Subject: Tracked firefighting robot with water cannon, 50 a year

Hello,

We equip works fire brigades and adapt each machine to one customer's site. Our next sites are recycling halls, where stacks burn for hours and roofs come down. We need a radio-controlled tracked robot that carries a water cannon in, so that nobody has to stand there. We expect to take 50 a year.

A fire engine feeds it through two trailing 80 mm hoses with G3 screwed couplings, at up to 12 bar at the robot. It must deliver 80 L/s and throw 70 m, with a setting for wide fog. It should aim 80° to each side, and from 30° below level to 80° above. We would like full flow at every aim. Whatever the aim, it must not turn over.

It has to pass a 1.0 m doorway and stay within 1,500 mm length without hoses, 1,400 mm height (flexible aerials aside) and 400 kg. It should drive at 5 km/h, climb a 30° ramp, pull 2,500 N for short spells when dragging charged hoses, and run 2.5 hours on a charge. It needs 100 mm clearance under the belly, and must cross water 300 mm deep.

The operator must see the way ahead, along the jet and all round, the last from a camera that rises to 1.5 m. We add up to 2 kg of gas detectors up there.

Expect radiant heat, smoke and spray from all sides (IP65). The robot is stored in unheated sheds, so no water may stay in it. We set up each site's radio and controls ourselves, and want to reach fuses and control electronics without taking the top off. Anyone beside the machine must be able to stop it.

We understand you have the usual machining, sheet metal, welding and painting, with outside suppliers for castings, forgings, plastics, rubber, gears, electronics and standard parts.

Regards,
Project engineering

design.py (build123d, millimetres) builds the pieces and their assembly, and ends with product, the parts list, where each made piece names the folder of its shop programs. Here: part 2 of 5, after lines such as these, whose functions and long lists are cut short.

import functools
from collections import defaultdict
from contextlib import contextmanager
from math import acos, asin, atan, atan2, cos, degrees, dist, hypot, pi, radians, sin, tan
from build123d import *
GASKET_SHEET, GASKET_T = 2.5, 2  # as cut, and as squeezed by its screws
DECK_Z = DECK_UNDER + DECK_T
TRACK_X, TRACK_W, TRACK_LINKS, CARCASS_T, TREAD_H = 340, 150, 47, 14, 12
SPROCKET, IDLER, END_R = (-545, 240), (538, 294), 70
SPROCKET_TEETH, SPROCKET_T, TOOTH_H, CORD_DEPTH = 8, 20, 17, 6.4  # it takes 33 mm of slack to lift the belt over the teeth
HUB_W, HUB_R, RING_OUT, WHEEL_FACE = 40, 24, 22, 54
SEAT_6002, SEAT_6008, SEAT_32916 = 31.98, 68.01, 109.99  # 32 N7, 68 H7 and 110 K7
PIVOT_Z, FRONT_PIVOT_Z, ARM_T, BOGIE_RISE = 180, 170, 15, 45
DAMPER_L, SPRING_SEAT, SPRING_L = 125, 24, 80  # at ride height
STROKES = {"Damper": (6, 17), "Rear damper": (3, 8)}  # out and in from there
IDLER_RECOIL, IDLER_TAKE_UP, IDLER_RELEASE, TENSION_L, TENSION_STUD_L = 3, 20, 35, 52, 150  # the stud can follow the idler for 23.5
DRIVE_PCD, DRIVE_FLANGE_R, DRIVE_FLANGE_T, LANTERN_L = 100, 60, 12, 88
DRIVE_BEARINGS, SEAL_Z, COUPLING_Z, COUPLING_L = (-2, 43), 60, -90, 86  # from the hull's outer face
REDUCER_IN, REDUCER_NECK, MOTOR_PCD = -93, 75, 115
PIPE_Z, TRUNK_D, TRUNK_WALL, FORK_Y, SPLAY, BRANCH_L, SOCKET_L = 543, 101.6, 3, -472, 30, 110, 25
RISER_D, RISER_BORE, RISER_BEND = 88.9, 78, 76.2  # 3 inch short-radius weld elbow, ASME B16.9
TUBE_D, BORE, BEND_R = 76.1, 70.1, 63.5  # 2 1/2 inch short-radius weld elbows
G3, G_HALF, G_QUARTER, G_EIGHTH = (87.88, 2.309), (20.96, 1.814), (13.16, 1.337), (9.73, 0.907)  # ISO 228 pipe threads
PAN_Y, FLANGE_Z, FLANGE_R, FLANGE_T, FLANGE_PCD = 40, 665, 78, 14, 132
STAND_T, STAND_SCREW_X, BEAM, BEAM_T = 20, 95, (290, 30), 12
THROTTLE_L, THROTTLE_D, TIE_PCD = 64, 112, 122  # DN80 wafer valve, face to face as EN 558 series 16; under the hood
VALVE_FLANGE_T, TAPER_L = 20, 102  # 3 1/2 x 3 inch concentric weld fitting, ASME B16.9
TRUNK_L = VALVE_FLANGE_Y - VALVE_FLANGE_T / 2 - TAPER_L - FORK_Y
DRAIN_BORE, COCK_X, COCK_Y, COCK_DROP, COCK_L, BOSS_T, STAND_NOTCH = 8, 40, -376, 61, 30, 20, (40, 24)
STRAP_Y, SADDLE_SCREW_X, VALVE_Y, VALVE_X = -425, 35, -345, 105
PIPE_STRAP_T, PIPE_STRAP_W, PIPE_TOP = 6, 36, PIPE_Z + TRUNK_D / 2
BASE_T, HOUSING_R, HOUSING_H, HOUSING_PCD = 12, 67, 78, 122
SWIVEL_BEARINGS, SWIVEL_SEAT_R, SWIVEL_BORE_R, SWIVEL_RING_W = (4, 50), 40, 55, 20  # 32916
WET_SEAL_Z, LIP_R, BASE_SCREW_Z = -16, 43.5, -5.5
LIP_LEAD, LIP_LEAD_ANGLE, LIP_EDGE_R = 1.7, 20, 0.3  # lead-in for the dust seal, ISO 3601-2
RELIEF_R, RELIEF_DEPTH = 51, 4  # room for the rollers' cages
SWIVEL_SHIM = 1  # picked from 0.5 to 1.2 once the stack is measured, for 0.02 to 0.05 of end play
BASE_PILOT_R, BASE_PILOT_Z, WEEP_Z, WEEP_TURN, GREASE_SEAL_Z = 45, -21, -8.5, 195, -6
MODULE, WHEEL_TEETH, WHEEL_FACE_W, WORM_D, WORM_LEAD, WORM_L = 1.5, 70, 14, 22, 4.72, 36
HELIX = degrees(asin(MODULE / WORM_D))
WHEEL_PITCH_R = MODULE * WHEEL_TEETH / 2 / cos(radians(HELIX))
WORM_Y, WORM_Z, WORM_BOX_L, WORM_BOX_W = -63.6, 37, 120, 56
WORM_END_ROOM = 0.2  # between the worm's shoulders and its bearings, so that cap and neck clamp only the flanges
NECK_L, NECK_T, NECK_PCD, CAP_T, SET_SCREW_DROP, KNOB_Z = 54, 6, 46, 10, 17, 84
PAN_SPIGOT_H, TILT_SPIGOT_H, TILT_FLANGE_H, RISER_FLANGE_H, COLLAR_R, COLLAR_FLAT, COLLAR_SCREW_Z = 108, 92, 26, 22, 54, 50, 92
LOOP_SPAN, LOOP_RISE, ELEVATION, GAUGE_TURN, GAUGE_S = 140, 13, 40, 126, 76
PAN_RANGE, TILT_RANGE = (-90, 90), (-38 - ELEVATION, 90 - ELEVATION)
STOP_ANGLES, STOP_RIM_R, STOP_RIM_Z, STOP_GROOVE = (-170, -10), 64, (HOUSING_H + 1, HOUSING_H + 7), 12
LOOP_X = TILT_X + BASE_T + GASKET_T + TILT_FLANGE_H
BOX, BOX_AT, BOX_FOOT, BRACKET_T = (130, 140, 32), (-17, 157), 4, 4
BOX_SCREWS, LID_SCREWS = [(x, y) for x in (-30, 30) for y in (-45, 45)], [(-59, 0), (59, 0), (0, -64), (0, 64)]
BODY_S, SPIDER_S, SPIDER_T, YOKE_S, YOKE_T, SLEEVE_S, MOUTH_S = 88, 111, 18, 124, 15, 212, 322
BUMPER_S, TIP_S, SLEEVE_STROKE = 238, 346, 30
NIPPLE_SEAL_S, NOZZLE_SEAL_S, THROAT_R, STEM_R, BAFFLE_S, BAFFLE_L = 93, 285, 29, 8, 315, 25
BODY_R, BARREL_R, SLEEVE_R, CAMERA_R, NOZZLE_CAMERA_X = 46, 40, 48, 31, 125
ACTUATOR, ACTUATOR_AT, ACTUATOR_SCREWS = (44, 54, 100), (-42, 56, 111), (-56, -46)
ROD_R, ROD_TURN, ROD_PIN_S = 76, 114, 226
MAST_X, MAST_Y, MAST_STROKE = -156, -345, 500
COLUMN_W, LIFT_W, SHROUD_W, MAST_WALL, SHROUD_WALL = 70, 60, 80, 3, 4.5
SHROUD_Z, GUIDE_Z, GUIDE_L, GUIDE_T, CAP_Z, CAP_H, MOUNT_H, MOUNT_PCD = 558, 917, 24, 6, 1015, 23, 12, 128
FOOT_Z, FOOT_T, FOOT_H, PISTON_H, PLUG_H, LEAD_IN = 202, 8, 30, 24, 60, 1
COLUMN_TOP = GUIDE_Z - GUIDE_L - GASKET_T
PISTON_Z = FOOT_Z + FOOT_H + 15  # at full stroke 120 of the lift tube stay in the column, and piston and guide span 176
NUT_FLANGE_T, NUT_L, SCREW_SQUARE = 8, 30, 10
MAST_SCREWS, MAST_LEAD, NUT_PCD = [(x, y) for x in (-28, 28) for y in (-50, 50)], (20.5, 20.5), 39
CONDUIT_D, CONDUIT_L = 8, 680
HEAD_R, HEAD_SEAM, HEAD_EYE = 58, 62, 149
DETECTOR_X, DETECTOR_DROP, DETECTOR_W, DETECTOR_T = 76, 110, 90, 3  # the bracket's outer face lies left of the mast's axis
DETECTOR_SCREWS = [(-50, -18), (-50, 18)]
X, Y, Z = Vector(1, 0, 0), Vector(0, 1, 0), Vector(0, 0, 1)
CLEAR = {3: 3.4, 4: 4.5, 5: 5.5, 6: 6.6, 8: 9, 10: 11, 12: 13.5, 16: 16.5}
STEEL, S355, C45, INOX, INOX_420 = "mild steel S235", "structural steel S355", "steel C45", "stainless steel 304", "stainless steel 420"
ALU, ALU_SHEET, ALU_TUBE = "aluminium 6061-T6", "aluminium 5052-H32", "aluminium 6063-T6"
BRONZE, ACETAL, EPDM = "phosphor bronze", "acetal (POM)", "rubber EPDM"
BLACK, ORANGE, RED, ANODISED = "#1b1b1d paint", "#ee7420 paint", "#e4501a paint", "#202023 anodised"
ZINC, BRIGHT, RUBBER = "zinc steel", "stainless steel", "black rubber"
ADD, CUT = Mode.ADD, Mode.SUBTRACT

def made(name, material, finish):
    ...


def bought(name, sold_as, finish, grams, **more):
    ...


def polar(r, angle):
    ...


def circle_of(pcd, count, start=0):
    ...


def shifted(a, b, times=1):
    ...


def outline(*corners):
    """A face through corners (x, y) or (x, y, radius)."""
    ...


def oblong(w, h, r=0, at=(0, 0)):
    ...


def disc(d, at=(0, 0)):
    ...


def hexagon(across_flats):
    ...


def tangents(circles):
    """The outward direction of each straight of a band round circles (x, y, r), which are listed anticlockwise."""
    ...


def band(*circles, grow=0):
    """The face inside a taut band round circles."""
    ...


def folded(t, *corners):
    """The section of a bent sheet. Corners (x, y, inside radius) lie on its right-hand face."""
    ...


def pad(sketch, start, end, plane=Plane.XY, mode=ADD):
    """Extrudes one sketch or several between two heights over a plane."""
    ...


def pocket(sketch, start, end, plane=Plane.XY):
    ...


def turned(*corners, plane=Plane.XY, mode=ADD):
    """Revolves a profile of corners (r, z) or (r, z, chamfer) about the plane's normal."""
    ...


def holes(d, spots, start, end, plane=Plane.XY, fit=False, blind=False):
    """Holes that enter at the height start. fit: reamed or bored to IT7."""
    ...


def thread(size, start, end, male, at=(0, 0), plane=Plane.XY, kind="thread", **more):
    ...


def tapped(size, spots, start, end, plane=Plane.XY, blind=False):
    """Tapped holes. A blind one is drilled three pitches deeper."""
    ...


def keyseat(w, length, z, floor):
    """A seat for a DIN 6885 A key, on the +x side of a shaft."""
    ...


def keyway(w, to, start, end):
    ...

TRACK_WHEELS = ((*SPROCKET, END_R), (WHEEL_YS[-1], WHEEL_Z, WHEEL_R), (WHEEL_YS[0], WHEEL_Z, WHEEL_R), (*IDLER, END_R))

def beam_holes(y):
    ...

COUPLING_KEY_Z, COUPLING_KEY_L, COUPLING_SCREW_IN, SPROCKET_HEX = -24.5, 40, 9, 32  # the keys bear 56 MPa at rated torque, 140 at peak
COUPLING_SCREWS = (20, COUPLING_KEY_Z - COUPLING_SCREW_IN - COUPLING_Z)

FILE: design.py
@made("Coupling", C45, "blackened steel")
def make_coupling():
    with BuildPart() as p:
        turned((12.5, 0, 0.6), (22.5, 0, 1), (22.5, COUPLING_L, 1), (12.5, COUPLING_L, 0.6))
        keyway(8, 15.8, 0, COUPLING_L)
        tapped(6, [(0, z) for z in COUPLING_SCREWS], 22.5, 15, Plane.YZ)  # a set screw on each key
    return p.part


@made("Sprocket", C45, BLACK)
def make_sprocket():
    tooth = outline((END_R - 4, -13), (END_R + TOOTH_H, -5, 3), (END_R + TOOTH_H, 5, 3), (END_R - 4, 13))
    with BuildPart() as p:
        pad([disc(2 * END_R)] + [Rot(0, 0, k * 360 / SPROCKET_TEETH) * tooth for k in range(SPROCKET_TEETH)], 0, SPROCKET_T)
        holes(24, circle_of(90, 4, 45), SPROCKET_T, 0)
        pocket(hexagon(SPROCKET_HEX), 0, SPROCKET_T)
    return p.part


@made("End washer", STEEL, ZINC)
def make_end_washer():
    with BuildPart() as p:
        pad(disc(48), 0, 5)
        holes(CLEAR[12], [(0, 0)], 5, 0)
    return p.part


# ================================================================ Fixed waterway
def tube(d, wall, start, end):
    pad(disc(d), start, end)
    pocket(disc(d - 2 * wall), start, end)


def mitre(angle):
    """Trims a tube's lower end on a plane through the origin that rises by angle toward +x."""
    split(bisect_by=Plane((0, 0, 0), z_dir=(-sin(radians(angle)), 0, cos(radians(angle)))), keep=Keep.TOP)


@made("Trunk", INOX, RED)
def make_trunk():
    with BuildPart() as p:
        tube(TRUNK_D, TRUNK_WALL, -20, TRUNK_L)
        mitre(SPLAY / 2)
        mitre(-SPLAY / 2)
        holes(22, [(0, VALVE_Y - FORK_Y)], TRUNK_D / 2, TRUNK_D / 2 - 6, Plane.YZ)
        holes(DRAIN_BORE, [(0, COCK_Y - FORK_Y)], -TRUNK_D / 2, 4 - TRUNK_D / 2, Plane.XZ)  # on its lowest line
    return p.part


@made("Branch", INOX, RED)
def make_branch():
    with BuildPart() as p:
        tube(TRUNK_D, TRUNK_WALL, -20, BRANCH_L)
        mitre(90 - SPLAY)
        mitre(-SPLAY / 2)
    return p.part


@made("Inlet socket", INOX, RED)
def make_inlet_socket():
    with BuildPart() as p:
        turned((G3[0] / 2, 0), (TRUNK_D / 2, 0, 1), (TRUNK_D / 2, SOCKET_L, 1), (G3[0] / 2, SOCKET_L))
        thread(G3, SOCKET_L, 0, False)
    return p.part


@made("Spray nipple", INOX, RED)
def make_spray_nipple():
    end = VALVE_X - 16 - TRUNK_D / 2
    with BuildPart() as p:
        turned((6, -4), (10.9, -4, 0.5), (10.9, 0), (13, 0), (13, end - 12), (9.2, end - 12), (9.2, end - 9), (G_HALF[0] / 2, end - 9), (G_HALF[0] / 2, end, 1.2), (6, end))
        thread(G_HALF, end, end - 9, True)
    return p.part


@made("Drain boss", INOX, RED)
def make_drain_boss():
    """Welded under the trunk; leads its lowest point out to the drain cock"""
    with BuildPart() as p:
        pad(outline((-12, -COCK_DROP - 11, 3), (COCK_X, -COCK_DROP - 11), (COCK_X, 13 - COCK_DROP), (-12, 13 - COCK_DROP)), -BOSS_T / 2, BOSS_T / 2, Plane.XZ)
        pocket(disc(TRUNK_D), -BOSS_T / 2, BOSS_T / 2, Plane.XZ)
        tapped(G_QUARTER, [(0, -COCK_DROP)], COCK_X, COCK_X - 13, Plane.YZ, blind=True)
        holes(DRAIN_BORE, [(0, -COCK_DROP)], COCK_X, -5, Plane.YZ, blind=True)
        holes(DRAIN_BORE, [(0, 0)], 1 - TRUNK_D / 2, -COCK_DROP, blind=True)
    return p.part


TIE_SCREWS = circle_of(TIE_PCD, 4, 45)


@made("Valve flange", INOX, RED)
def make_valve_flange():
    """Ends the inlet pipe. Four tie screws draw it to the stand, with the throttle between"""
    half = VALVE_FLANGE_T / 2
    with BuildPart() as p:
        pad(oblong(THROTTLE_D, THROTTLE_D, 12), -half, half, Plane.XZ)
        holes(RISER_BORE, [(0, 0)], half, -half, Plane.XZ)
        holes(CLEAR[8], TIE_SCREWS, -half, half, Plane.XZ)
        tapped(G_QUARTER, [(0, 0)], -THROTTLE_D / 2, 1 - RISER_BORE / 2, Plane.YZ)  # inlet sensor
    return p.part


@made("Pipe stand", INOX, RED)
def make_pipe_stand():
    """The throttle's outlet flange, welded to the elbow; takes the recoil down to the deck beam"""
    foot, half, top, (notch_w, notch_h) = DECK_Z - PIPE_Z, STAND_SCREW_X + 15, THROTTLE_D / 2, STAND_NOTCH
    with BuildPart() as p:
        pad(outline((-half, foot), (half, foot), (half, foot + 32, 8), (top, top, 12), (-top, top, 12), (-half, foot + 32, 8)), -STAND_T / 2, STAND_T / 2, Plane.XZ)
        pocket(oblong(notch_w, 2 * notch_h, 5, (0, foot)), -STAND_T / 2, STAND_T / 2, Plane.XZ)
        holes(RISER_BORE, [(0, 0)], STAND_T / 2, -STAND_T / 2, Plane.XZ)
        tapped(8, sum(beam_holes(0), []), foot, foot + 20, blind=True)
        tapped(8, TIE_SCREWS, STAND_T / 2, -STAND_T / 2, Plane.XZ)
        tapped(G_QUARTER, [(0, 0)], foot + notch_h, 1 - RISER_BORE / 2)  # drain valve
    return p.part


@made("Pipe saddle", ALU, RED)
def make_pipe_saddle():
    foot = DECK_Z - PIPE_Z
    with BuildPart() as p:
        pad(oblong(92, 44, at=(0, foot + 22)), -STAND_T / 2, STAND_T / 2, Plane.XZ)
        pocket(disc(TRUNK_D), -STAND_T / 2, STAND_T / 2, Plane.XZ)
        tapped(8, beam_holes(0)[1], foot, foot + 20, blind=True)
    return p.part


@made("Strap liner", EPDM, RUBBER)
def make_strap_liner():
    with BuildPart() as p:  # keeps the pipe pressed into its saddle
        pad(oblong(40, PIPE_STRAP_W, 3), 0, GASKET_SHEET)
    return p.part


@made("Pipe strap", S355, RED)
def make_pipe_strap():
    half, top, end = TRUNK_D / 2 + 3, PIPE_TOP + GASKET_T - DECK_Z, STAND_SCREW_X + 15
    with BuildPart() as p:
        pad(folded(PIPE_STRAP_T, (-end, 0), (-half, 0, 9), (-half, top, 32), (half, top, 32), (half, 0, 9), (end, 0)), -PIPE_STRAP_W / 2, PIPE_STRAP_W / 2, Plane.XZ)
        holes(CLEAR[8], beam_holes(0)[0], PIPE_STRAP_T, 0)
    return p.part


RISER_L = FLANGE_Z - RISER_FLANGE_H - PIPE_Z - RISER_BEND


@made("Riser", INOX, RED)
def make_riser():
    with BuildPart() as p:
        turned((RISER_BORE / 2, 0), (RISER_D / 2, 0, 1), (RISER_D / 2, RISER_L, 1), (RISER_BORE / 2, RISER_L))
    return p.part


FLANGE_BOLTS = circle_of(FLANGE_PCD, 6)


def neck_flange(d, bore, height, flare):
    """A weld-neck flange with a recess for the pilot of a swivel's base."""
    recess, floor = BASE_PILOT_R + 0.15, BASE_PILOT_Z + BASE_T + GASKET_T - 0.5
    turned((bore / 2, -height), (d / 2, -height), (d / 2 + flare, -FLANGE_T), (FLANGE_R, -FLANGE_T, 1), (FLANGE_R, 0, 1), (recess, 0, 0.6), (recess, floor), (bore / 2, floor))
    holes(CLEAR[8], FLANGE_BOLTS, 0, -FLANGE_T)


@made("Riser flange", INOX, RED)
def make_riser_flange():
    with BuildPart() as p:  # the welding jig clocks it by its bolt holes
        neck_flange(RISER_D, RISER_BORE, RISER_FLANGE_H, 2)
    return p.part


@made("Flange gasket", EPDM, RUBBER)
def make_flange_gasket():
    with BuildPart() as p:
        pad(disc(2 * FLANGE_R - 2), 0, GASKET_SHEET)
        holes(2 * BASE_PILOT_R + 1, [(0, 0)], GASKET_SHEET, 0)
        holes(CLEAR[8], FLANGE_BOLTS, GASKET_SHEET, 0)
    return p.part


# ================================================================ Swivel, the same for pan and tilt
HOUSING_SCREWS, NECK_SCREWS, MOTOR_SCREWS = circle_of(HOUSING_PCD, 6, 30), circle_of(NECK_PCD, 4, 45), circle_of(NECK_PCD, 2, 90)
WORM_BOX = (WORM_BOX_L, 86, 2, (0, -43))  # 12 mm clear of the loop tube, twice the return bend's tolerance
SWIVEL_SHOULDER, STOP_SCREWS = SWIVEL_BEARINGS[1] + SWIVEL_RING_W, [polar(HOUSING_PCD / 2, angle) for angle in STOP_ANGLES]
LIP_LAND, LIP_MOUTH_R = (SWIVEL_SHOULDER + RELIEF_DEPTH, HOUSING_H - LIP_LEAD), LIP_R + LIP_LEAD * tan(radians(LIP_LEAD_ANGLE))
DUST_SEAL_Z = sum(LIP_LAND) / 2


@made("Swivel base", ALU, ANODISED)
def make_swivel_base():
    """What passes the wet seal leaves by the weep hole; a lip seal over it keeps the bearings dry. A shim on the rim sets their end play."""
    drain, rim = SWIVEL_SEAT_R + 2, SWIVEL_BEARINGS[0] - SWIVEL_SHIM
    with BuildPart() as p:
        turned((SWIVEL_SEAT_R, BASE_PILOT_Z), (BASE_PILOT_R, BASE_PILOT_Z, 0.6), (BASE_PILOT_R, -BASE_T), (FLANGE_R, -BASE_T, 1), (FLANGE_R, 0, 1),
               (SWIVEL_BORE_R - 0.03, 0), (SWIVEL_BORE_R - 0.03, rim, 0.5), (RELIEF_R, rim), (50, rim - 2), (50, GREASE_SEAL_Z),
               (drain, GREASE_SEAL_Z), (drain, WEEP_Z - 2.5), (SWIVEL_SEAT_R, WEEP_Z - 5))
        holes(3.5, [(0, WEEP_Z)], FLANGE_R, drain - 1, Plane(Rot(0, 0, WEEP_TURN) * Plane.YZ.location))
        holes(CLEAR[6], HOUSING_SCREWS, -BASE_T, 0)
        holes(11, HOUSING_SCREWS, -BASE_T, BASE_SCREW_Z)
        tapped(8, FLANGE_BOLTS, -BASE_T, 0)
    return p.part


def housing_outline():
    """The barrel, blended into the worm's box."""
    both = (disc(2 * HOUSING_R) + oblong(*WORM_BOX)).face()
    return both.fillet_2d(12, [v for v in both.vertices() if v.Y < -1 and abs(hypot(v.X, v.Y) - HOUSING_R) < 0.01])


@made("Swivel housing", ALU, RED)
def make_swivel_housing():
    half, waist = WORM_BOX_L / 2, housing_outline()
    with BuildPart() as p:
        pad([disc(2 * HOUSING_R)], 0, HOUSING_H)
        pad(waist, WORM_Z - WORM_BOX_W / 2, WORM_Z + WORM_BOX_W / 2)
        turned((0, 0), (SWIVEL_BORE_R + 0.5, 0), (SEAT_32916 / 2, 0.5), (SEAT_32916 / 2, SWIVEL_SHOULDER), (RELIEF_R, SWIVEL_SHOULDER), (RELIEF_R, LIP_LAND[0]),
               *[(LIP_R, z) for z in LIP_LAND], (LIP_MOUTH_R, HOUSING_H), (0, HOUSING_H), mode=CUT)
        fillet([e for e in p.edges().filter_by(GeomType.CIRCLE) if e.center().Z > DUST_SEAL_Z and e.radius < RELIEF_R], LIP_EDGE_R)
        holes(SEAT_6002, [(WORM_Y, WORM_Z)], half, -half, Plane.YZ, fit=True)
        tapped(6, HOUSING_SCREWS, 0, 12, blind=True)
        for s in (-1, 1):
            tapped(4, [shifted((WORM_Y, WORM_Z), at) for at in NECK_SCREWS], s * half, s * (half - 12), Plane.YZ, blind=True)
        tapped((8, 1), [(0, WORM_Z)], HOUSING_R, SWIVEL_BORE_R - 1, Plane.YZ)  # grease nipple
        tapped(6, STOP_SCREWS, HOUSING_H, HOUSING_H - 14, blind=True)
    return p.part


def ring_groove(r, floor, z):
    """The corners of a groove for an O-ring of 3 mm cord."""
    return [(r, z - 2), (floor, z - 2), (floor, z + 2), (r, z + 2)]


def stop_path(least, most):
    """Start, middle and end of the groove in which the two stop screws' heads run while a spigot turns between two angles."""
    r = HOUSING_PCD / 2
    play = degrees((STOP_GROOVE - SOCKET[6][0]) / 2 / r)
    start, end = STOP_ANGLES[0] - most + play, STOP_ANGLES[1] - least - play
    return [polar(r, angle) for angle in (start, (start + end) / 2, end)]


TILT_SWING = (-TILT_RANGE[1], -TILT_RANGE[0])  # the tilt spigot points against its joint's axis


def spigot(top, swing, *collar):
    """Wet seal, circlip groove, bearing seat 80 k5, shoulder, dust seal and the rim with its stop lug; the top is butt-welded to an elbow."""
    nose, seat, clip, (low, high), path = SWIVEL_SEAT_R - 0.07, SWIVEL_SEAT_R + 0.005, SWIVEL_BEARINGS[0], STOP_RIM_Z, stop_path(*swing)
    turned((BORE / 2, BASE_PILOT_Z, 1.5), (nose, BASE_PILOT_Z, 0.8), *ring_groove(nose, 37.5, WET_SEAL_Z), (nose, clip - 2.65), (38.25, clip - 2.65), (38.25, clip), (seat, clip),
           (seat, SWIVEL_SHOULDER), (LIP_R - 0.2, SWIVEL_SHOULDER), *ring_groove(LIP_R - 0.2, 41, DUST_SEAL_Z), (LIP_R - 0.2, low), (STOP_RIM_R, low), (STOP_RIM_R, high),
           *collar, (TUBE_D / 2, top, 0.8), (BORE / 2, top))
    inner, outer = ([shifted(at, at, s * STOP_GROOVE / HOUSING_PCD) for at in path] for s in (-1, 1))
    tips = [shifted(at, (-at[1], at[0]), s * STOP_GROOVE / HOUSING_PCD) for s, at in ((-1, path[0]), (1, path[2]))]
    pocket(Face(Wire([Edge.make_three_point_arc(*arc) for arc in (outer, (outer[2], tips[1], inner[2]), inner[::-1], (inner[0], tips[0], outer[0]))])), low, high)
    keyseat(6, 22, WORM_Z, SWIVEL_SEAT_R - 2.5)


@made("Pan spigot", INOX, RED)
def make_pan_spigot():
    with BuildPart() as p:
        spigot(PAN_SPIGOT_H, PAN_RANGE, (COLLAR_R, STOP_RIM_Z[1]), (COLLAR_R, 99, 2), (TUBE_D / 2, 99))
        pocket(oblong(80, 20, at=(0, -COLLAR_FLAT - 10)), STOP_RIM_Z[1], PAN_SPIGOT_H)
        tapped(6, [(s * 12, COLLAR_SCREW_Z) for s in (-1, 1)], COLLAR_FLAT, COLLAR_FLAT - 9.5, Plane.XZ, blind=True)
    return p.part


@made("Tilt spigot", INOX, RED)
def make_tilt_spigot():
    with BuildPart() as p:
        spigot(TILT_SPIGOT_H, TILT_SWING, (TUBE_D / 2, STOP_RIM_Z[1]))
    return p.part


@made("Tilt flange", INOX, RED)
def make_tilt_flange():
    with BuildPart() as p:
        neck_flange(TUBE_D, BORE, TILT_FLANGE_H, 9)
    return p.part


@made("Loop tube", INOX, RED)
def make_loop_tube():
    with BuildPart() as p:
        tube(TUBE_D, (TUBE_D - BORE) / 2, 0, LOOP_X - BEND_R)
    return p.part


WHEEL_THROAT_R = WORM_D / 2 + 1


def throat(z):
    """How far the teeth stand further out at z from the wheel's middle, so that they wrap round the worm."""
    return WHEEL_THROAT_R - (WHEEL_THROAT_R ** 2 - z ** 2) ** 0.5


def gear_outline(shift):
    """Involute teeth of 20 degrees, the first on -y, moved out by shift under the same tip circle."""
    pressure = atan(tan(radians(20)) / cos(radians(HELIX)))
    involute = lambda a: tan(a) - a
    half = lambda r: degrees(pi / 2 / WHEEL_TEETH + shift * tan(pressure) / WHEEL_PITCH_R + involute(pressure) - involute(acos(WHEEL_PITCH_R * cos(pressure) / r)))
    root, tip = WHEEL_PITCH_R - 1.25 * MODULE + shift, WHEEL_PITCH_R + MODULE
    radii, step, edges = (root, (root + tip) / 2, tip), 360 / WHEEL_TEETH, []
    for k in range(WHEEL_TEETH):
        up, down = ([polar(r, k * step - 90 + s * half(r)) for r in radii] for s in (-1, 1))
        edges += [Edge.make_three_point_arc(*up), Edge.make_line(up[2], down[2]), Edge.make_three_point_arc(*down[::-1]),
                  Edge.make_line(down[0], polar(radii[0], (k + 1) * step - 90 - half(radii[0])))]
    return Face(Wire(edges))


WHEEL_HUB = (SWIVEL_BEARINGS[0] + SWIVEL_RING_W, SWIVEL_BEARINGS[1], 45)


@bought("Worm wheel", "throated worm wheel, module 1.5, 70 teeth, single start, right hand, bored 80 with keyway", "bronze", 600, material=BRONZE)
def make_worm_wheel():
    """Throated: two teeth bear on the worm along their width, with 290 MPa at rated torque"""
    start, end, r = WHEEL_HUB
    with BuildPart() as p:
        loft([Pos(0, 0, WORM_Z + z) * Rot(0, 0, degrees(z * tan(radians(HELIX)) / WHEEL_PITCH_R)) * gear_outline(throat(z)) for z in (-WHEEL_FACE_W / 2, 0, WHEEL_FACE_W / 2)])
        pocket(disc(2 * r - 2), start, end)
        turned((SWIVEL_SEAT_R + 0.05, start, 0.5), (r, start), (r, end), (SWIVEL_SEAT_R + 0.05, end, 0.5))
        keyway(6, SWIVEL_SEAT_R + 1.7, start, end)
    return p.part


WORM_ROOT, WORM_GAP = WORM_D / 2 - 1.25 * MODULE, 1.2
WORM_END, WORM_SHOULDER, JOURNAL_R = WORM_BOX_L / 2 + NECK_L - 8, WORM_BOX_L / 2 - 7 - WORM_END_ROOM / 2, 7.505  # 15 k5


@made("Worm", INOX_420, BRIGHT)
def make_worm():
    tip, shoulder, turns = WORM_D / 2 + MODULE, WORM_SHOULDER, 5
    flare = WORM_GAP / 2 + (tip + 0.3 - WORM_ROOT) * tan(radians(20))
    gap = Plane.XZ * outline((WORM_ROOT, -WORM_GAP / 2), (tip + 0.3, -flare), (tip + 0.3, flare), (WORM_ROOT, WORM_GAP / 2))
    groove = Solid.sweep(gap, Wire([Edge.make_helix(WORM_LEAD, WORM_LEAD, WORM_D / 2)]), is_frenet=True)
    with BuildPart() as p:  # single start, right hand, self-locking, flanks hardened, journals ground
        turned((0, -KNOB_Z - 16), (4.98, -KNOB_Z - 16, 0.5), (4.98, -KNOB_Z), (JOURNAL_R, -KNOB_Z, 0.5), (JOURNAL_R, -shoulder), (9, -shoulder), (9, -WORM_L / 2), (tip, -WORM_L / 2, 1),
               (tip, WORM_L / 2, 1), (9, WORM_L / 2), (9, shoulder), (JOURNAL_R, shoulder), (JOURNAL_R, WORM_END, 0.5), (0, WORM_END))
        for k in range(-turns, turns):
            add(Pos(0, 0, k * WORM_LEAD) * groove, mode=CUT)
        holes(8, [(0, 0)], WORM_END, WORM_END - 20, fit=True)
        tapped(4, [(0, WORM_BOX_L / 2 + NECK_L - SET_SCREW_DROP)], -7.51, -3, Plane.YZ)
        holes(3, [(0, -KNOB_Z - 5)], 5, -5, Plane.YZ, fit=True)
    return p.part


@made("Worm cap", ALU, ANODISED)
def make_worm_cap():
    with BuildPart() as p:
        turned((18.05, 0, 0.3), (WORM_BOX_W / 2, 0, 0.5), (WORM_BOX_W / 2, CAP_T, 1), (7.7, CAP_T), (7.7, 3), (13, 3), (13, 2), (18.05, 2))
        holes(CLEAR[4], NECK_SCREWS, 0, CAP_T)
    return p.part


@made("Motor neck", ALU, ANODISED)
def make_motor_neck():
    r = WORM_BOX_W / 2 + 1
    with BuildPart() as p:
        turned((18.05, 0, 0.3), (r, 0, 0.5), (r, NECK_T), (12, NECK_T), (12, NECK_L - NECK_T), (r, NECK_L - NECK_T), (r, NECK_L, 0.5),
               (11, NECK_L, 0.3), (11, NECK_L - 2.5), (9, NECK_L - 2.5), (9, 3.5), (11.5, 3.5), (11.5, 2), (18.05, 2))
        holes(CLEAR[4], NECK_SCREWS, 0, NECK_T)
        holes(8, NECK_SCREWS, NECK_L, NECK_L - NECK_T)  # the driver's way to the screws below
        tapped(4, MOTOR_SCREWS, NECK_L, NECK_L - NECK_T)
        holes(6, [(0, NECK_L - SET_SCREW_DROP)], -12, -8, Plane.YZ)  # the key's way to the set screw
    return p.part


@made("Box bracket", INOX, RED)
def make_box_bracket():
    x, z = BOX_AT
    with BuildPart() as p:
        pad(outline((-22, STOP_RIM_Z[1] + 0.3, 3), (22, STOP_RIM_Z[1] + 0.3, 3), (x + 39, z + 55, 5), (x - 39, z + 55, 5), (x - 39, z - 55, 5)), 0, BRACKET_T)
        holes(CLEAR[6], [(s * 12, COLLAR_SCREW_Z) for s in (-1, 1)], BRACKET_T, 0)
        tapped(4, [shifted(BOX_AT, at) for at in BOX_SCREWS], BRACKET_T, 0)
    return p.part


# ================================================================ Nozzle; z runs along the jet, y is up and x is the robot's left
NOZZLE_THREAD, NIPPLE_R = (80, 2), 44


@made("Outlet nipple", INOX, RED)
def make_outlet_nipple():
    with BuildPart() as p:
        turned((BORE / 2, BEND_R), (TUBE_D / 2, BEND_R), (NIPPLE_R, BEND_R + 5), (NIPPLE_R, BODY_S - 1), (40, BODY_S - 1),
               *ring_groove(40, 37.7, NIPPLE_SEAL_S), (40, SPIDER_S, 1.3), (BORE / 2, SPIDER_S))
        thread(NOZZLE_THREAD, SPIDER_S, NIPPLE_SEAL_S + 1, True)
        tapped(G_EIGHTH, [(0, GAUGE_S)], NIPPLE_R, BORE / 2 - 1, Plane.YZ)
    return p.part


@made("Nozzle body", ALU, ANODISED)
def make_nozzle_body():
    barrel, thread_s = BARREL_R - 0.05, NIPPLE_SEAL_S + 4
    with BuildPart() as p:
        turned((40.15, BODY_S, 0.8), (BODY_R + 2, BODY_S, 1.5), (BODY_R + 2, YOKE_S), (BODY_R, YOKE_S), (BODY_R, 160), (44, 163), *ring_groove(44, 42.5, 182), *ring_groove(44, 42.5, 198),
               (44, SLEEVE_S), (barrel, SLEEVE_S), *ring_groove(barrel, 37.5, NOZZLE_SEAL_S), (barrel, MOUTH_S, 1),
               (33, MOUTH_S), (THROAT_R, MOUTH_S - 6), (THROAT_R, MOUTH_S - 14), (32, MOUTH_S - 26), (32, 200), (BORE / 2, 190),
               (BORE / 2, SPIDER_S + SPIDER_T), (38.9, SPIDER_S + SPIDER_T), (38.9, SPIDER_S + 3),
               (40, SPIDER_S + 3), (40, thread_s), (40.15, thread_s))
        thread(NOZZLE_THREAD, thread_s, SPIDER_S + 3, False)
    return p.part


SPIDER_R, VANE_T, VANES = 38.7, 4, 3


def spider_window():
    """The way between two vanes, toward +x."""
    reach = Pos(VANE_T / 2 / sin(pi / VANES), 0) * outline((0, 0), polar(90, -180 / VANES), polar(90, 180 / VANES))
    window = (reach & oblong(80, 160, at=(STEM_R + 40, 0)) & disc(BORE)).face()
    return window.fillet_2d(4.5, window.vertices())


@made("Spider", INOX, BRIGHT)
def make_spider():
    """Three vanes hold the baffle's stem, straighten the stream and leave it 3,300 mm2; the nozzle body clamps the rim on the nipple's end"""
    windows = [Rot(0, 0, k * 360 / VANES) * spider_window() for k in range(VANES)]
    with BuildPart() as p:
        turned((5.25, 0), (SPIDER_R, 0, 0.5), (SPIDER_R, SPIDER_T, 0.5), (5.25, SPIDER_T))
        pocket(windows, 0, SPIDER_T)
    return p.part


@made("Baffle stem", INOX, BRIGHT)
def make_baffle_stem():
    start = SPIDER_S + SPIDER_T
    with BuildPart() as p:
        turned((0, start), (STEM_R, start, 0.5), (STEM_R, BAFFLE_S, 0.3), (0, BAFFLE_S))
        tapped(10, [(0, 0)], start, start + 21, blind=True)
        tapped(10, [(0, 0)], BAFFLE_S, BAFFLE_S - 21, blind=True)
    return p.part

@made("Baffle", ALU, "anodised aluminium")
def make_baffle():
    with BuildPart() as p:  # the ring gap of 2,100 mm2 is the narrowest place at every setting
        turned((5.25, 0), (STEM_R, 0), (18, 10), (THROAT_R, 18), (THROAT_R, BAFFLE_L, 1.5), (5.25, BAFFLE_L))
    return p.part


BELL = [(SLEEVE_R, BUMPER_S), (SLEEVE_R, 252), (66, 292), (66, TIP_S - 6)]
BUMPER_LIP = (70, TIP_S)
FOG_TEETH, FOG_GAP, FOG_R = 24, 8, 61


@made("Pattern sleeve", ALU, "anodised aluminium")
def make_pattern_sleeve():
    """Drawn back, it lets the sheet spread to a fog cone of about 100 degrees; pushed out, its bore gathers it into a jet."""
    rim, root = BELL[-1]
    with BuildPart() as p:
        turned((BARREL_R, SLEEVE_S, 1), (SLEEVE_R, SLEEVE_S, 1), *BELL[1:-1], (rim, TIP_S), (FOG_R, TIP_S), (FOG_R, root), (BARREL_R, MOUTH_S + 2))
        pocket([Rot(0, 0, k * 360 / FOG_TEETH) * oblong(20, FOG_GAP, at=(FOG_R, 0)) for k in range(FOG_TEETH)], root, TIP_S)  # the teeth break the sheet and fill the cone
        tapped(6, [(0, ROD_PIN_S)], SLEEVE_R, BARREL_R - 1, Plane.YZ)
    return p.part


BUMPER_RIBS = 16


@made("Bumper", EPDM, RUBBER)
def make_bumper():
    with BuildPart() as p:
        turned(*BELL[::-1], (53, BUMPER_S), (55, 250), (71, 288), (72, TIP_S - 14), (77.5, TIP_S - 10), (78, TIP_S), BUMPER_LIP)  # the ribs run into a rim round the mouth
        for k in range(BUMPER_RIBS):
            pad(outline((68, 288), (76, 298, 4), (77, TIP_S), (71, TIP_S)), -6, 6, Plane(Rot(0, 0, k * 360 / BUMPER_RIBS) * Plane.XZ.location))
    return p.part


YOKE_CLAMPS = (-BODY_R - 16, NOZZLE_CAMERA_X + CAMERA_R + 14)


@made("Nozzle yoke", ALU, ANODISED)
def make_nozzle_yoke():
    """Two slit rings, for the nozzle and its camera, and a pad for the actuator."""
    x, top = ACTUATOR_AT[:2]
    with BuildPart() as p:
        pad([disc(2 * BODY_R + 14), disc(2 * CAMERA_R + 12, (NOZZLE_CAMERA_X, 0)), oblong(YOKE_CLAMPS[1] - YOKE_CLAMPS[0] + 16, 22, 2, (sum(YOKE_CLAMPS) / 2, 0)),
             outline((x - 20, top), (x - 20, top - 20), (-30, 20), (0, top))], 0, YOKE_T)
        holes(2 * BODY_R, [(0, 0)], YOKE_T, 0, fit=True)
        holes(2 * CAMERA_R, [(NOZZLE_CAMERA_X, 0)], YOKE_T, 0, fit=True)
        pocket([oblong(40, 2, at=(at, 0)) for at in YOKE_CLAMPS], 0, YOKE_T)
        holes(CLEAR[5], [(at, YOKE_T / 2) for at in YOKE_CLAMPS], 11, 0, Plane.XZ)
        tapped(5, [(at, YOKE_T / 2) for at in YOKE_CLAMPS], -1, -11, Plane.XZ)
        tapped(4, [(at, YOKE_T / 2) for at in ACTUATOR_SCREWS], -top, 10 - top, Plane.XZ, blind=True)
    return p.part


@made("Sleeve post", INOX, BRIGHT)
def make_sleeve_post():
    with BuildPart() as p:
        turned((3.2, SLEEVE_R), (6, SLEEVE_R, 0.3), (6, ROD_R - 4, 0.3), (3.2, ROD_R - 4))
    return p.part


# ================================================================ Mast
COLUMN_Z, LIFT_Z = FOOT_Z + FOOT_T, PISTON_Z + PISTON_H
COLUMN_R, LIFT_R, SHROUD_R, MAST_FLANGE = 7, 6, 12, (96, 122, 6)
FOOT_SCREW_Z, SHROUD_SCREW_Z, GUIDE_SCREW_Z, PLUG_SCREW_Z = FOOT_Z + 20, SHROUD_Z + 12, GUIDE_Z - 12, LIFT_Z + PLUG_H / 2
SHROUD_JACKS = [(s * 22, COLUMN_TOP - 16) for s in (-1, 1)]  # set screws near the corners lock the shroud's head on the column
# Guide and plug are pressed into their tubes; the guide's way runs with 0.3 of play, the piston with 0.4
GUIDE_SQUARES = ((SHROUD_W + 2, SHROUD_R + 1), (SHROUD_W - 2 * SHROUD_WALL + 0.05, SHROUD_R - SHROUD_WALL + 1), (LIFT_W + 0.3, LIFT_R))
PISTON_SQUARES = ((COLUMN_W - 2 * MAST_WALL - 0.4, COLUMN_R - 2), (LIFT_W - 2 * MAST_WALL + 0.05, LIFT_R - 2))
FOOT_SQUARES = ((COLUMN_W, COLUMN_R), (COLUMN_W - 2 * MAST_WALL - 0.4, COLUMN_R - 2))


def square(w, r):
    return oblong(w, w, r)


def square_tube(w, r, wall, start, end):
    pad(square(w, r), start, end)
    pocket(square(w - 2 * wall, r - wall), start, end)


@made("Mast column", ALU_TUBE, BLACK)
def make_mast_column():
    half = COLUMN_W / 2
    with BuildPart() as p:
        square_tube(COLUMN_W, COLUMN_R, MAST_WALL, COLUMN_Z, COLUMN_TOP)
        for s in (-1, 1):
            holes(CLEAR[5], [(0, FOOT_SCREW_Z)], s * half, s * (half - MAST_WALL), Plane.XZ)
            for plane in (Plane.XZ, Plane.YZ):
                holes(4.1, [(0, SHROUD_SCREW_Z)], s * half, s * (half - MAST_WALL), plane)  # the shroud's screws peg it
    return p.part


@made("Mast flange", ALU, BLACK)
def make_mast_flange():
    with BuildPart() as p:  # under the deck, welded on its lower side only
        pad(oblong(*MAST_FLANGE), -8, 0)
        pocket(square(COLUMN_W + 0.3, COLUMN_R), -8, 0)
        tapped(6, MAST_SCREWS, 0, -8)
    return p.part


@made("Mast gasket", EPDM, RUBBER)
def make_mast_gasket():
    with BuildPart() as p:
        pad(oblong(*MAST_FLANGE), 0, GASKET_SHEET)
        pocket(square(COLUMN_W, COLUMN_R), 0, GASKET_SHEET)
        holes(7, MAST_SCREWS, GASKET_SHEET, 0)
    return p.part


@made("Mast wiper", EPDM, RUBBER)
def make_mast_wiper():
    """Squeezed between column and guide; keeps water out of the column"""
    with BuildPart() as p:
        pad(square(COLUMN_W, COLUMN_R + 1), 0, GASKET_SHEET)
        pocket(square(LIFT_W - 0.8, LIFT_R - 0.4), 0, GASKET_SHEET)
    return p.part


@made("Mast conduit", INOX, BRIGHT)
def make_mast_conduit():
    """Stands in the foot, and leads the camera's cable through the piston and past the screw"""
    with BuildPart() as p:
        tube(CONDUIT_D, 1, 0, CONDUIT_L)
    return p.part


@made("Mast shroud", ALU_TUBE, BLACK)
def make_mast_shroud():
    half = SHROUD_W / 2
    with BuildPart() as p:
        square_tube(SHROUD_W, SHROUD_R, SHROUD_WALL, SHROUD_Z, GUIDE_Z)
        for s in (-1, 1):
            tapped(4, [(0, GUIDE_SCREW_Z)], s * half, s * (half - SHROUD_WALL), Plane.XZ)
            for plane in (Plane.XZ, Plane.YZ):
                tapped(4, [(0, SHROUD_SCREW_Z)], s * half, s * (half - SHROUD_WALL), plane)
                tapped(5, SHROUD_JACKS, s * half, s * (half - SHROUD_WALL), plane)
    return p.part


@made("Mast guide", ACETAL, "black plastic")
def make_mast_guide():
    collar, seat, bore = GUIDE_SQUARES
    with BuildPart() as p:
        pad(square(*collar), 0, GUIDE_T)
        pad(square(*seat), -GUIDE_L, 0)
        chamfer(p.faces().sort_by(Axis.Z)[0].edges(), LEAD_IN)
        pocket(square(*bore), -GUIDE_L, GUIDE_T)
        for s in (-1, 1):  # the screws' tips peg it
            holes(4.1, [(0, GUIDE_SCREW_Z - GUIDE_Z)], s * seat[0] / 2, s * LIFT_W / 2, Plane.XZ)
    return p.part


@made("Lift tube", ALU_TUBE, ANODISED)
def make_lift_tube():
    with BuildPart() as p:
        square_tube(LIFT_W, LIFT_R, MAST_WALL, LIFT_Z, CAP_Z)
        for s in (-1, 1):
            holes(6, [(0, PLUG_SCREW_Z)], s * LIFT_W / 2, s * (LIFT_W / 2 - MAST_WALL), Plane.XZ, fit=True)
    return p.part


@made("Mast cap", ALU, ANODISED)
def make_mast_cap():
    with BuildPart() as p:
        turned((10, 0, 1), (61, 0, 1), (61, CAP_H - 6), (70, CAP_H - 6, 0.5), (70, CAP_H, 0.5), (10, CAP_H, 1))
        tapped(4, circle_of(MOUNT_PCD, 4, 45), CAP_H, CAP_H - 6)
        tapped(5, DETECTOR_SCREWS, 0, 10, blind=True)
    return p.part


@made("Detector bracket", INOX, BRIGHT)
def make_detector_bracket():
    """Hangs the gas detectors beside the lift tube, below the camera's view"""
    with BuildPart() as p:
        pad(folded(DETECTOR_T, (-36, 0), (-DETECTOR_X, 0, 3), (-DETECTOR_X, -DETECTOR_DROP)), -DETECTOR_W / 2, DETECTOR_W / 2, Plane.XZ)
        holes(CLEAR[5], DETECTOR_SCREWS, -DETECTOR_T, 0)
        holes(CLEAR[5], [(y, z) for y in (-30, 30) for z in (-30, -60, -90)], -DETECTOR_X, DETECTOR_T - DETECTOR_X, Plane.YZ)
    return p.part


@made("Mast piston", ACETAL, "white plastic")
def make_mast_piston():
    plug_w = PISTON_SQUARES[1][0]
    with BuildPart() as p:
        pad(square(*PISTON_SQUARES[0]), 0, PISTON_H)
        pad(square(*PISTON_SQUARES[1]), PISTON_H, PISTON_H + PLUG_H)
        chamfer(p.faces().sort_by(Axis.Z)[0].edges() + p.faces().sort_by(Axis.Z)[-1].edges(), LEAD_IN)
        holes(28, [(0, 0)], PISTON_H + PLUG_H, 0)
        holes(CONDUIT_D + 1, [MAST_LEAD], PISTON_H + PLUG_H, 0)
        tapped(4, circle_of(NUT_PCD, 4), 0, 14, blind=True)
        for s in (-1, 1):
            holes(6, [(0, PLUG_SCREW_Z - PISTON_Z)], s * plug_w / 2, s * 13, Plane.XZ)
    return p.part


@made("Mast foot", ALU, "anodised aluminium")
def make_mast_foot():
    plug_w = FOOT_SQUARES[1][0]
    with BuildPart() as p:
        pad(square(*FOOT_SQUARES[0]), 0, FOOT_T)
        pad(square(*FOOT_SQUARES[1]), FOOT_T, FOOT_H)
        holes(SEAT_6002, [(0, 0)], FOOT_H, 0, fit=True)
        holes(CONDUIT_D + 0.15, [MAST_LEAD], FOOT_H, 0)
        tapped(4, circle_of(NECK_PCD, 2), 0, 12, blind=True)
        for s in (-1, 1):
            tapped(5, [(0, FOOT_SCREW_Z - FOOT_Z)], s * plug_w / 2, s * (plug_w / 2 - 9), Plane.XZ, blind=True)
    return p.part


# ================================================================ Bought units
def track_links():
    """A place on the track's inner face for each link, with x outward. The first lies behind the sprocket."""
    ways, runs = tangents(TRACK_WHEELS), []
    for k, c in enumerate(TRACK_WHEELS):
        following = TRACK_WHEELS[(k + 1) % 4]
        straight = dist(shifted(c, polar(c[2], ways[k])), shifted(following, polar(following[2], ways[k])))
        runs.append((c, ways[k - 1], radians((ways[k] - ways[k - 1]) % 360) * (c[2] + CORD_DEPTH), straight))
    length, first = sum(arc + straight for *_, arc, straight in runs), radians((180 - ways[-1]) % 360) * (END_R + CORD_DEPTH)
    for link in range(TRACK_LINKS):
        s = (first + link * length / TRACK_LINKS) % length
        for c, start, arc, straight in runs:
            if s <= arc + straight:
                yield Pos(*c[:2]) * Rot(0, 0, start + degrees(min(s, arc) / (c[2] + CORD_DEPTH))) * Pos(c[2], max(s - arc, 0))
                break
            s -= arc + straight


@bought("Track", "flame-retardant rubber track belt 150 x 60 x 47, steel cords and cores", RUBBER, 17000, material="rubber CR")
def make_track():
    links, top = list(track_links()), CARCASS_T + TREAD_H
    lug = lambda root, tip, wide, narrow: [at * outline((root, -wide), (tip, -narrow), (tip, narrow), (root, wide)) for at in links]
    with BuildPart() as p:
        pad(band(*TRACK_WHEELS, grow=CARCASS_T), -TRACK_W / 2, TRACK_W / 2)
        pocket(band(*TRACK_WHEELS, grow=-0.3), -TRACK_W / 2, TRACK_W / 2)  # the wheels press a little into the rubber
        pad(lug(CARCASS_T - 3, top - 2, 14, 8), -TRACK_W / 2, TRACK_W / 2)  # tread bars
        pad(lug(CARCASS_T - 4, top, 21, 13), -18, 18)  # their middle blocks
        pad(lug(3, -16, 13, 5), 27, 38)  # guide horns
        pad(lug(3, -16, 13, 5), -38, -27)
        pocket(lug(-5, TOOTH_H + 1, 17, 8), -11, 11)  # pockets for the sprocket's teeth, under the blocks
    return p.part


def damper_spring(outside, wire, turns):
    rise, r = SPRING_L - wire, (outside - wire) / 2
    with BuildPart() as p:
        coil = Edge.make_helix(rise / turns, rise, r, (0, 0, wire / 2))
        sweep(Plane(coil @ 0, z_dir=coil % 0) * disc(wire), coil, is_frenet=True)
    return p.part


def damper_body(droop, bump):
    seat, mouth, top = SPRING_SEAT + SPRING_L, 45 + bump, 77 + droop + bump
    with BuildPart() as p:
        turned((5.05, mouth), (14, mouth), (14, seat), (22, seat), (22, seat + 4), (9, seat + 4), (9, seat + 9), (0, seat + 9), (0, top), (9.05, top), (9.05, 68), (5.05, 68))
        pad(disc(30, (0, DAMPER_L)), -HUB_W / 2, HUB_W / 2, Plane.YZ)
        pocket(disc(20, (0, DAMPER_L)), -HUB_W / 2, HUB_W / 2, Plane.YZ)
    return p.part


def damper_rod(droop):
    piston = 68 + droop
    with BuildPart() as p:
        turned((0, 20), (22, 20), (22, SPRING_SEAT), (14, SPRING_SEAT), (14, 30), (10, 30), (10, 45), (5, 45), (5, piston), (9, piston), (9, piston + 8), (0, piston + 8))
        pad(outline((-9, 20), (-9, -9, 9), (9, -9, 9), (9, 20)), -CLEVIS_W / 2, CLEVIS_W / 2, Plane.YZ)
        pocket(oblong(ARM_T + 0.4, 30), -11, 16)
        pocket(disc(8.05), -CLEVIS_W / 2, CLEVIS_W / 2, Plane.YZ)
    return p.part


def list_damper(name, rate, free_length, outside, wire, turns):
    droop, bump = STROKES[name]
    sold_as = f"coil-over damper {DAMPER_L + droop} mm, stroke {droop + bump}, eye 20 and clevis 8, with bump stop; spring {rate} N/mm, free length {free_length}"
    bought(f"{name} spring", sold_as, "chrome", round(0.73 * turns * wire ** 2), material="spring steel")(lambda: damper_spring(outside, wire, turns))
    bought(f"{name} body", sold_as, BLACK, 330, material=STEEL)(lambda: damper_body(droop, bump))
    bought(f"{name} rod", sold_as, "chrome", 170, material=STEEL)(lambda: damper_rod(droop))


# Weight and belt tension press the dampers in by a quarter of their stroke. A rear bogie bottoms at 3.3 kN; the full jet puts 2.5 on it and pitches the hull by 1.5 degrees.
list_damper("Damper", 63, 86.5, 44, 6.5, 6)
list_damper("Rear damper", 400, 83.2, 47, 9, 4)


@bought("Tension spring", "compression spring 4 x 30, 18.5 N/mm, free length 84, ends ground", BRIGHT, 80, material="stainless spring steel 301")
def make_tension_spring():
    wire, rise = 4, TENSION_L - 4
    with BuildPart() as p:  # 590 N on the idler, 340 N in the belt
        coil = Edge.make_helix(rise / 8, rise, 13, (0, 0, wire / 2))
        sweep(Plane(coil @ 0, z_dir=coil % 0) * disc(wire), coil, is_frenet=True)
    return p.part


CLEVIS_W = 25


@bought("Clevis screw", "shoulder screw ISO 7379, 8 x 25, M6", ZINC, 18, material="alloy steel 42CrMo4")
def make_clevis_screw():
    with BuildPart() as p:
        turned((0, -CLEVIS_W - 11), (3, -CLEVIS_W - 11, 0.5), (3, -CLEVIS_W), (3.99, -CLEVIS_W), (3.99, 0), (6.5, 0), (6.5, 5.5, 0.5), (0, 5.5))
        pocket(hexagon(4), 2.2, 5.5)
        thread(6, -CLEVIS_W, -CLEVIS_W - 11, True)
    return p.part


REDUCER = "right-angle planetary reducer, size 90, 15:1, 180 N m, with clamp collar on its input"


@bought("Reducer case", REDUCER, "aluminium", 6000)
def make_reducer_case():
    inlet = (0, REDUCER_IN)
    with BuildPart() as p:
        pad(square(90, 6), REDUCER_IN - 45, REDUCER_IN + 45)
        turned((0, -50), (43, -50), (43, 0), (29.97, 0), (29.97, 3, 0.5), (0, 3))
        pad(square(90, 6), -14, 0)
        pad(disc(84, inlet), 45, REDUCER_NECK, Plane.YZ)
        pad(oblong(100, 100, 6, inlet), REDUCER_NECK - 14, REDUCER_NECK, Plane.YZ)
        pocket(disc(35.1), REDUCER_IN, 3)
        pocket(disc(32.1, inlet), -10, REDUCER_NECK, Plane.YZ)
        pocket(disc(80, inlet), REDUCER_NECK - 4, REDUCER_NECK, Plane.YZ)
        tapped(6, circle_of(DRIVE_PCD, 4, 45), 0, -14)
        tapped(8, [shifted(inlet, at) for at in circle_of(MOTOR_PCD, 4, 45)], REDUCER_NECK, REDUCER_NECK - 14, Plane.YZ)
    return p.part


@bought("Reducer output", REDUCER, "steel", 750)
def make_reducer_output():
    with BuildPart() as p:
        turned((0, REDUCER_IN + 16.5), (17.5, REDUCER_IN + 16.5), (17.5, 4), (12.485, 4), (12.485, 47, 0.6), (0, 47))
        pad(oblong(7.96, COUPLING_KEY_L, 3.98, (0, 25.5)), 8, 15.5, Plane.YZ)
    return p.part


@bought("Reducer input", REDUCER, "steel", 400)
def make_reducer_input():
    with BuildPart() as p:
        turned((9.5, 5, 0.5), (16, 5), (16, REDUCER_NECK + 10), (0, REDUCER_NECK + 10), (0, 41), (9.5, 41))
        pocket(oblong(12.3, 6, at=(6.15, 0)), 5, 41)
    return p.part


SERVO = "servo motor 48 V 1.5 kW 3000 rpm, 4.8 N m, with 24 V, 8 N m spring brake and encoder"


@bought("Track motor", SERVO, BLACK, 6000)
def make_track_motor():
    with BuildPart() as p:
        pad(square(100, 6), -12, 0)
        pad(disc(79.95), 0, 3)
        pad(outline(*circle_of(106, 8, 22.5)), -160, -12)
        turned((0, -160), (46, -160), (46, -200), (38, -200), (38, -228, 4), (0, -228))  # brake and encoder
        pad(oblong(30, 124, 3), -150, -115)  # sockets
        pocket(disc(19.1), -20, 3)
        pocket(disc(50.6), -140, -20)
        holes(CLEAR[8], circle_of(MOTOR_PCD, 4, 45), 0, -12)
    return p.part


@bought("Track rotor", SERVO, "steel", 1800)
def make_track_rotor():
    with BuildPart() as p:
        turned((0, -139.9), (25, -139.9), (25, -20.1), (9.49, -20.1), (9.49, 40, 1), (0, 40))
        pad(oblong(5.96, 25, 2.98, (0, 24)), 6, 12, Plane.YZ)
    return p.part


def gearmotor_face():
    """Flange, pilot and shaft bearing that the pan and tilt gearmotors share."""
    pad(band((0, NECK_PCD / 2, 5), (-0.1, 0, 19), (0, -NECK_PCD / 2, 5), (0.1, 0, 19)), 0, 4)
    pad(disc(21.95), -2, 0)
    pocket(disc(8.05), -2, 12)
    holes(CLEAR[4], MOTOR_SCREWS, 4, 0)


def gearmotor_shaft():
    with BuildPart() as p:
        turned((0, -24), (3.99, -24, 0.5), (3.99, 12), (0, 12))
        pocket(oblong(2, 8, at=(-4.5, 0)), -24, -8)
    return p.part


PAN_MOTOR = "planetary gear motor 24 V 40 W, 30:1, 100 rpm, 3 N m, with multi-turn absolute encoder, IP67"
TILT_MOTOR = "right-angle bevel gear motor 24 V 40 W, 30:1, 100 rpm, 3 N m, with multi-turn absolute encoder, IP67"
LIFT_MOTOR = "right-angle bevel gear motor 24 V 40 W, 14:1, 300 rpm, 1.1 N m, hollow shaft 10 square, with encoder, IP67"
make_pan_motor_shaft = bought("Pan motor shaft", PAN_MOTOR, "steel", 14)(gearmotor_shaft)
make_tilt_motor_shaft = bought("Tilt motor shaft", TILT_MOTOR, "steel", 14)(gearmotor_shaft)
PAN_MOTOR_L, LIFT_MOTOR_L, LIFT_MOTOR_DROP, LIFT_FLANGE_T = 126, 120, 24, 6


@bought("Pan motor", PAN_MOTOR, BLACK, 720)
def make_pan_motor():
    seam = PAN_MOTOR_L - 20  # of the encoder's cap
    with BuildPart() as p:
        turned((0, 0), (18, 0), (18, 45), (19, 45), (19, seam - 1), (18, seam), (19, seam + 1), (19, PAN_MOTOR_L, 1.5), (0, PAN_MOTOR_L))
        gearmotor_face()
    return p.part


@bought("Tilt motor", TILT_MOTOR, "#2c2a2e paint", 760)
def make_tilt_motor():
    with BuildPart() as p:
        pad(disc(30), 0, 14)
        turned((0, -52), (8, -52), (8, -42), (22, -42, 2), (22, -28), (24, -28), (24, 28, 3), (18, 28), (18, 48, 2), (0, 48), plane=Plane.XZ.shift_origin((0, 0, 29)))
        pocket([disc(8.5, at) for at in MOTOR_SCREWS], 4, 60)
        pad([disc(5.5, shifted((0, 29), at)) for at in circle_of(31, 4, 45)], -44.5, -42, Plane.XZ)  # the end cover's screws
        gearmotor_face()
    return p.part


@bought("Lift motor", LIFT_MOTOR, "steel", 620)
def make_lift_motor():
    with BuildPart() as p:  # its face is centred by the flange of the screw's lower bearing
        pad(band((0, NECK_PCD / 2, 5), (-0.1, 0, 21), (0, -NECK_PCD / 2, 5), (0.1, 0, 21)), 0, LIFT_FLANGE_T)
        pad(disc(36), LIFT_FLANGE_T, LIFT_MOTOR_DROP + 18)
        pad(disc(34, (0, LIFT_MOTOR_DROP)), 0, LIFT_MOTOR_L, Plane.YZ)
        turned((0, 0), (18.05, 0), (18.05, 2), (11.5, 2), (11.5, 6), (9.05, 6), (9.05, 36), (0, 36), mode=CUT)
        holes(CLEAR[4], MOTOR_SCREWS, LIFT_FLANGE_T, 0)
    return p.part


@bought("Lift motor shaft", LIFT_MOTOR, "steel", 35)
def make_lift_motor_shaft():
    with BuildPart() as p:
        pad(disc(18), 7, 35.9)
        pocket(square(SCREW_SQUARE, 1), 7, 35.9)
    return p.part


LEAD_SCREW = "lead screw Tr20 x 4 x 615, ends machined, with flanged bronze nut and pinned stop collar"


@bought("Lift screw", LEAD_SCREW, "steel", 1300, material=C45)
def make_lift_screw():
    low, high = PISTON_Z - NUT_FLANGE_T - FOOT_Z, PISTON_Z + NUT_L + MAST_STROKE - FOOT_Z
    with BuildPart() as p:  # the nut runs between two collars
        turned((0, -6), (7.505, -6, 0.5), (7.505, -3.1), (7.15, -3.1), (7.15, -2), (7.505, -2), (7.505, FOOT_H + 2), (10, FOOT_H + 2), (10, low - 4), (13, low - 4),
               (13, low), (10, low), (10, high), (13, high), (13, high + 10, 1), (0, high + 10))
        pad(square(SCREW_SQUARE - 0.06, 1.5), -30, -6)
    return p.part


@bought("Lift nut", LEAD_SCREW, "bronze", 190, material=BRONZE)
def make_lift_nut():
    with BuildPart() as p:
        turned((10.05, -NUT_FLANGE_T), (24, -NUT_FLANGE_T), (24, 0), (13.95, 0), (13.95, NUT_L, 0.5), (10.05, NUT_L))
        holes(CLEAR[4], circle_of(NUT_PCD, 4), -NUT_FLANGE_T, 0)
    return p.part


PATTERN_DRIVE = "linear actuator 24 V 15 W, 500 N, stroke 30, self-locking, with potentiometer, IP67"


@bought("Pattern actuator", PATTERN_DRIVE, BLACK, 480)
def make_pattern_actuator():
    (w, h, length), (x, y, start), rod = ACTUATOR, ACTUATOR_AT, polar(ROD_R, ROD_TURN)
    middle, seam = (x, y + h / 2), start + 12
    with BuildPart() as p:
        pad(oblong(w, h, 3, middle), start, seam)  # end cover
        pad(oblong(w - 2, h - 2, 2, middle), seam, seam + 1)
        pad(oblong(w, h, 3, middle), seam + 1, start + length)
        pocket([disc(5, shifted(middle, (a * (w / 2 - 5), b * (h / 2 - 5)))) for a in (-1, 1) for b in (-1, 1)], start, start + 2)  # its screws
        pocket(disc(10.1, rod), start + 60, start + length)
        pocket(disc(13.1, rod), start + 40, start + 48 + SLEEVE_STROKE)
        holes(CLEAR[4], [(at, YOKE_S + YOKE_T / 2) for at in ACTUATOR_SCREWS], -y - 8, -y, Plane.XZ)
        holes(8, [(at, YOKE_S + YOKE_T / 2) for at in ACTUATOR_SCREWS], -y - h, -y - 8, Plane.XZ)
    return p.part


@bought("Pattern rod", PATTERN_DRIVE, BRIGHT, 60)
def make_pattern_rod():
    start = ACTUATOR_AT[2] + 40
    with BuildPart() as p:
        turned((0, start), (6.5, start), (6.5, start + 8), (5, start + 8), (5, ROD_PIN_S - 7), (0, ROD_PIN_S - 7))
        pad(oblong(13, 14, 2, (0, ROD_PIN_S)), -4, 5, Plane.YZ)
        pocket(disc(6.2, (0, ROD_PIN_S)), -4, 5, Plane.YZ)
    return p.part


DOME = "pan-tilt dome camera 12 V 15 W, 700 TVL, 60 degrees, with geared stepper motors and slip ring, IP67"


@bought("Head base", DOME, BLACK, 1100)
def make_head_base():
    with BuildPart() as p:
        turned((0, 0), (70, 0), (70, 6, 1), (HEAD_R, 6), (HEAD_R, 44), (HEAD_R - 1, 45), (HEAD_R, 46), (HEAD_R, HEAD_SEAM, 1), (20.05, HEAD_SEAM), (20.05, 40), (0, 40))
        holes(CLEAR[4], circle_of(MOUNT_PCD, 4, 45), 6, 0)
    return p.part


@bought("Head yoke", DOME, BLACK, 900)
def make_head_yoke():
    top = HEAD_EYE + HEAD_R
    with BuildPart() as p:
        revolve(Plane.XZ * outline((0, 40), (20, 40), (20, HEAD_SEAM + 1), (HEAD_R, HEAD_SEAM + 1), (HEAD_R, top, HEAD_R), (0, top)), Axis.Z)
        pocket(oblong(68, 160, 30, (0, HEAD_EYE + 24)), -70, 70, Plane.XZ)
        pocket(disc(16.1, (0, HEAD_EYE)), -42, 42, Plane.YZ)
        for s in (-1, 1):  # the cheeks' screws
            pocket([disc(5, (y, HEAD_EYE + z)) for y in (-20, 20) for z in (8, -36)], *sorted((s * 51, s * 60)), Plane.YZ)
    return p.part


@bought("Head ball", DOME, "#26282c paint", 700)
def make_head_ball():
    with BuildPart() as p:
        Sphere(HEAD_R - 3, rotation=(0, 90, 0))
        pad(disc(2 * HEAD_R), -31, 31, Plane.YZ, Mode.INTERSECT)
        pad(disc(16), -42, 42, Plane.YZ)
        pocket(disc(44), -HEAD_R, -47, Plane.XZ)  # window
    return p.part


@bought("Rubber mount", "rubber bobbin mount 10 x 12, M4 male and female", RUBBER, 5)
def make_rubber_mount():
    with BuildPart() as p:
        turned((0, -6), (2, -6), (2, 0), (5, 0), (5, MOUNT_H), (0, MOUNT_H))
        thread(4, 0, -6, True)
        tapped(4, [(0, 0)], MOUNT_H, MOUNT_H - 7.5)
    return p.part


@bought("Camera", "stainless bullet camera 12 V 3 W, 700 TVL, 60 degrees, IP68", BRIGHT, 650)
def make_camera():
    with BuildPart() as p:
        turned((0, -42), (7, -42), (7, -32), (CAMERA_R, -32, 4), (CAMERA_R, 38), (CAMERA_R + 2, 38), (CAMERA_R + 2, 58, 2), (24, 58), (24, 55), (0, 55))
        for s in (-1, 1):
            tapped(5, [(0, 0)], s * CAMERA_R, s * (CAMERA_R - 10), Plane.YZ)
    return p.part


@bought("Headlamp", "LED spot lamp 24 V 15 W, 80 mm, IP67, hollow M10 stud", BLACK, 450)
def make_headlamp():
    with BuildPart() as p:
        revolve(Pos(0, 0, 43) * outline((0, -34), (38, -34, 32), (38, 26), (33, 26), (33, 23), (0, 23)), Axis((0, 0, 43), Y))
        turned((0, -20), (5, -20), (5, 0), (15, 0), (15, 3), (0, 3))
        pad(folded(3, (-15, 18), (-15, 0, 1), (15, 0, 1), (15, 18)), -11, 11, Plane.XZ)  # stirrup
        pad(Pos(0, 9) * hexagon(8), -19, 19, Plane.YZ)  # and its pivot bolt
        thread(10, 0, -20, True)
    return p.part


def antenna(*whip):
    with BuildPart() as p:
        turned((0, -18), (8, -18), (8, 0), (15, 0), (15, 3), (13, 3), (13, 56), (9, 60), (9, 72), (6, 76), (6, 140), *whip)
        pad(hexagon(27), 3, 14)
        pad(hexagon(19), 60, 72)  # the whip's nut
        thread((16, 1.5), 0, -18, True)
    return p.part


@bought("Data antenna", "whip antenna 433 MHz on a spring base, M16 bulkhead socket", "#77756f paint", 320)
def make_data_antenna():
    return antenna((4, 146), (4, 440), (6, 442), (6, 458), (3, 462), (3, 650), (1.5, 655), (1.5, 865), (2.5, 866), (2.5, 875), (0, 875))


@bought("Video antenna", "whip antenna 350 MHz with loading coil, M16 bulkhead socket", "#3a3836 paint", 320)
def make_video_antenna():
    return antenna((2.5, 146), (2.5, 566), (6, 570), (6, 614), (1.5, 620), (1.5, 980), (0, 980))
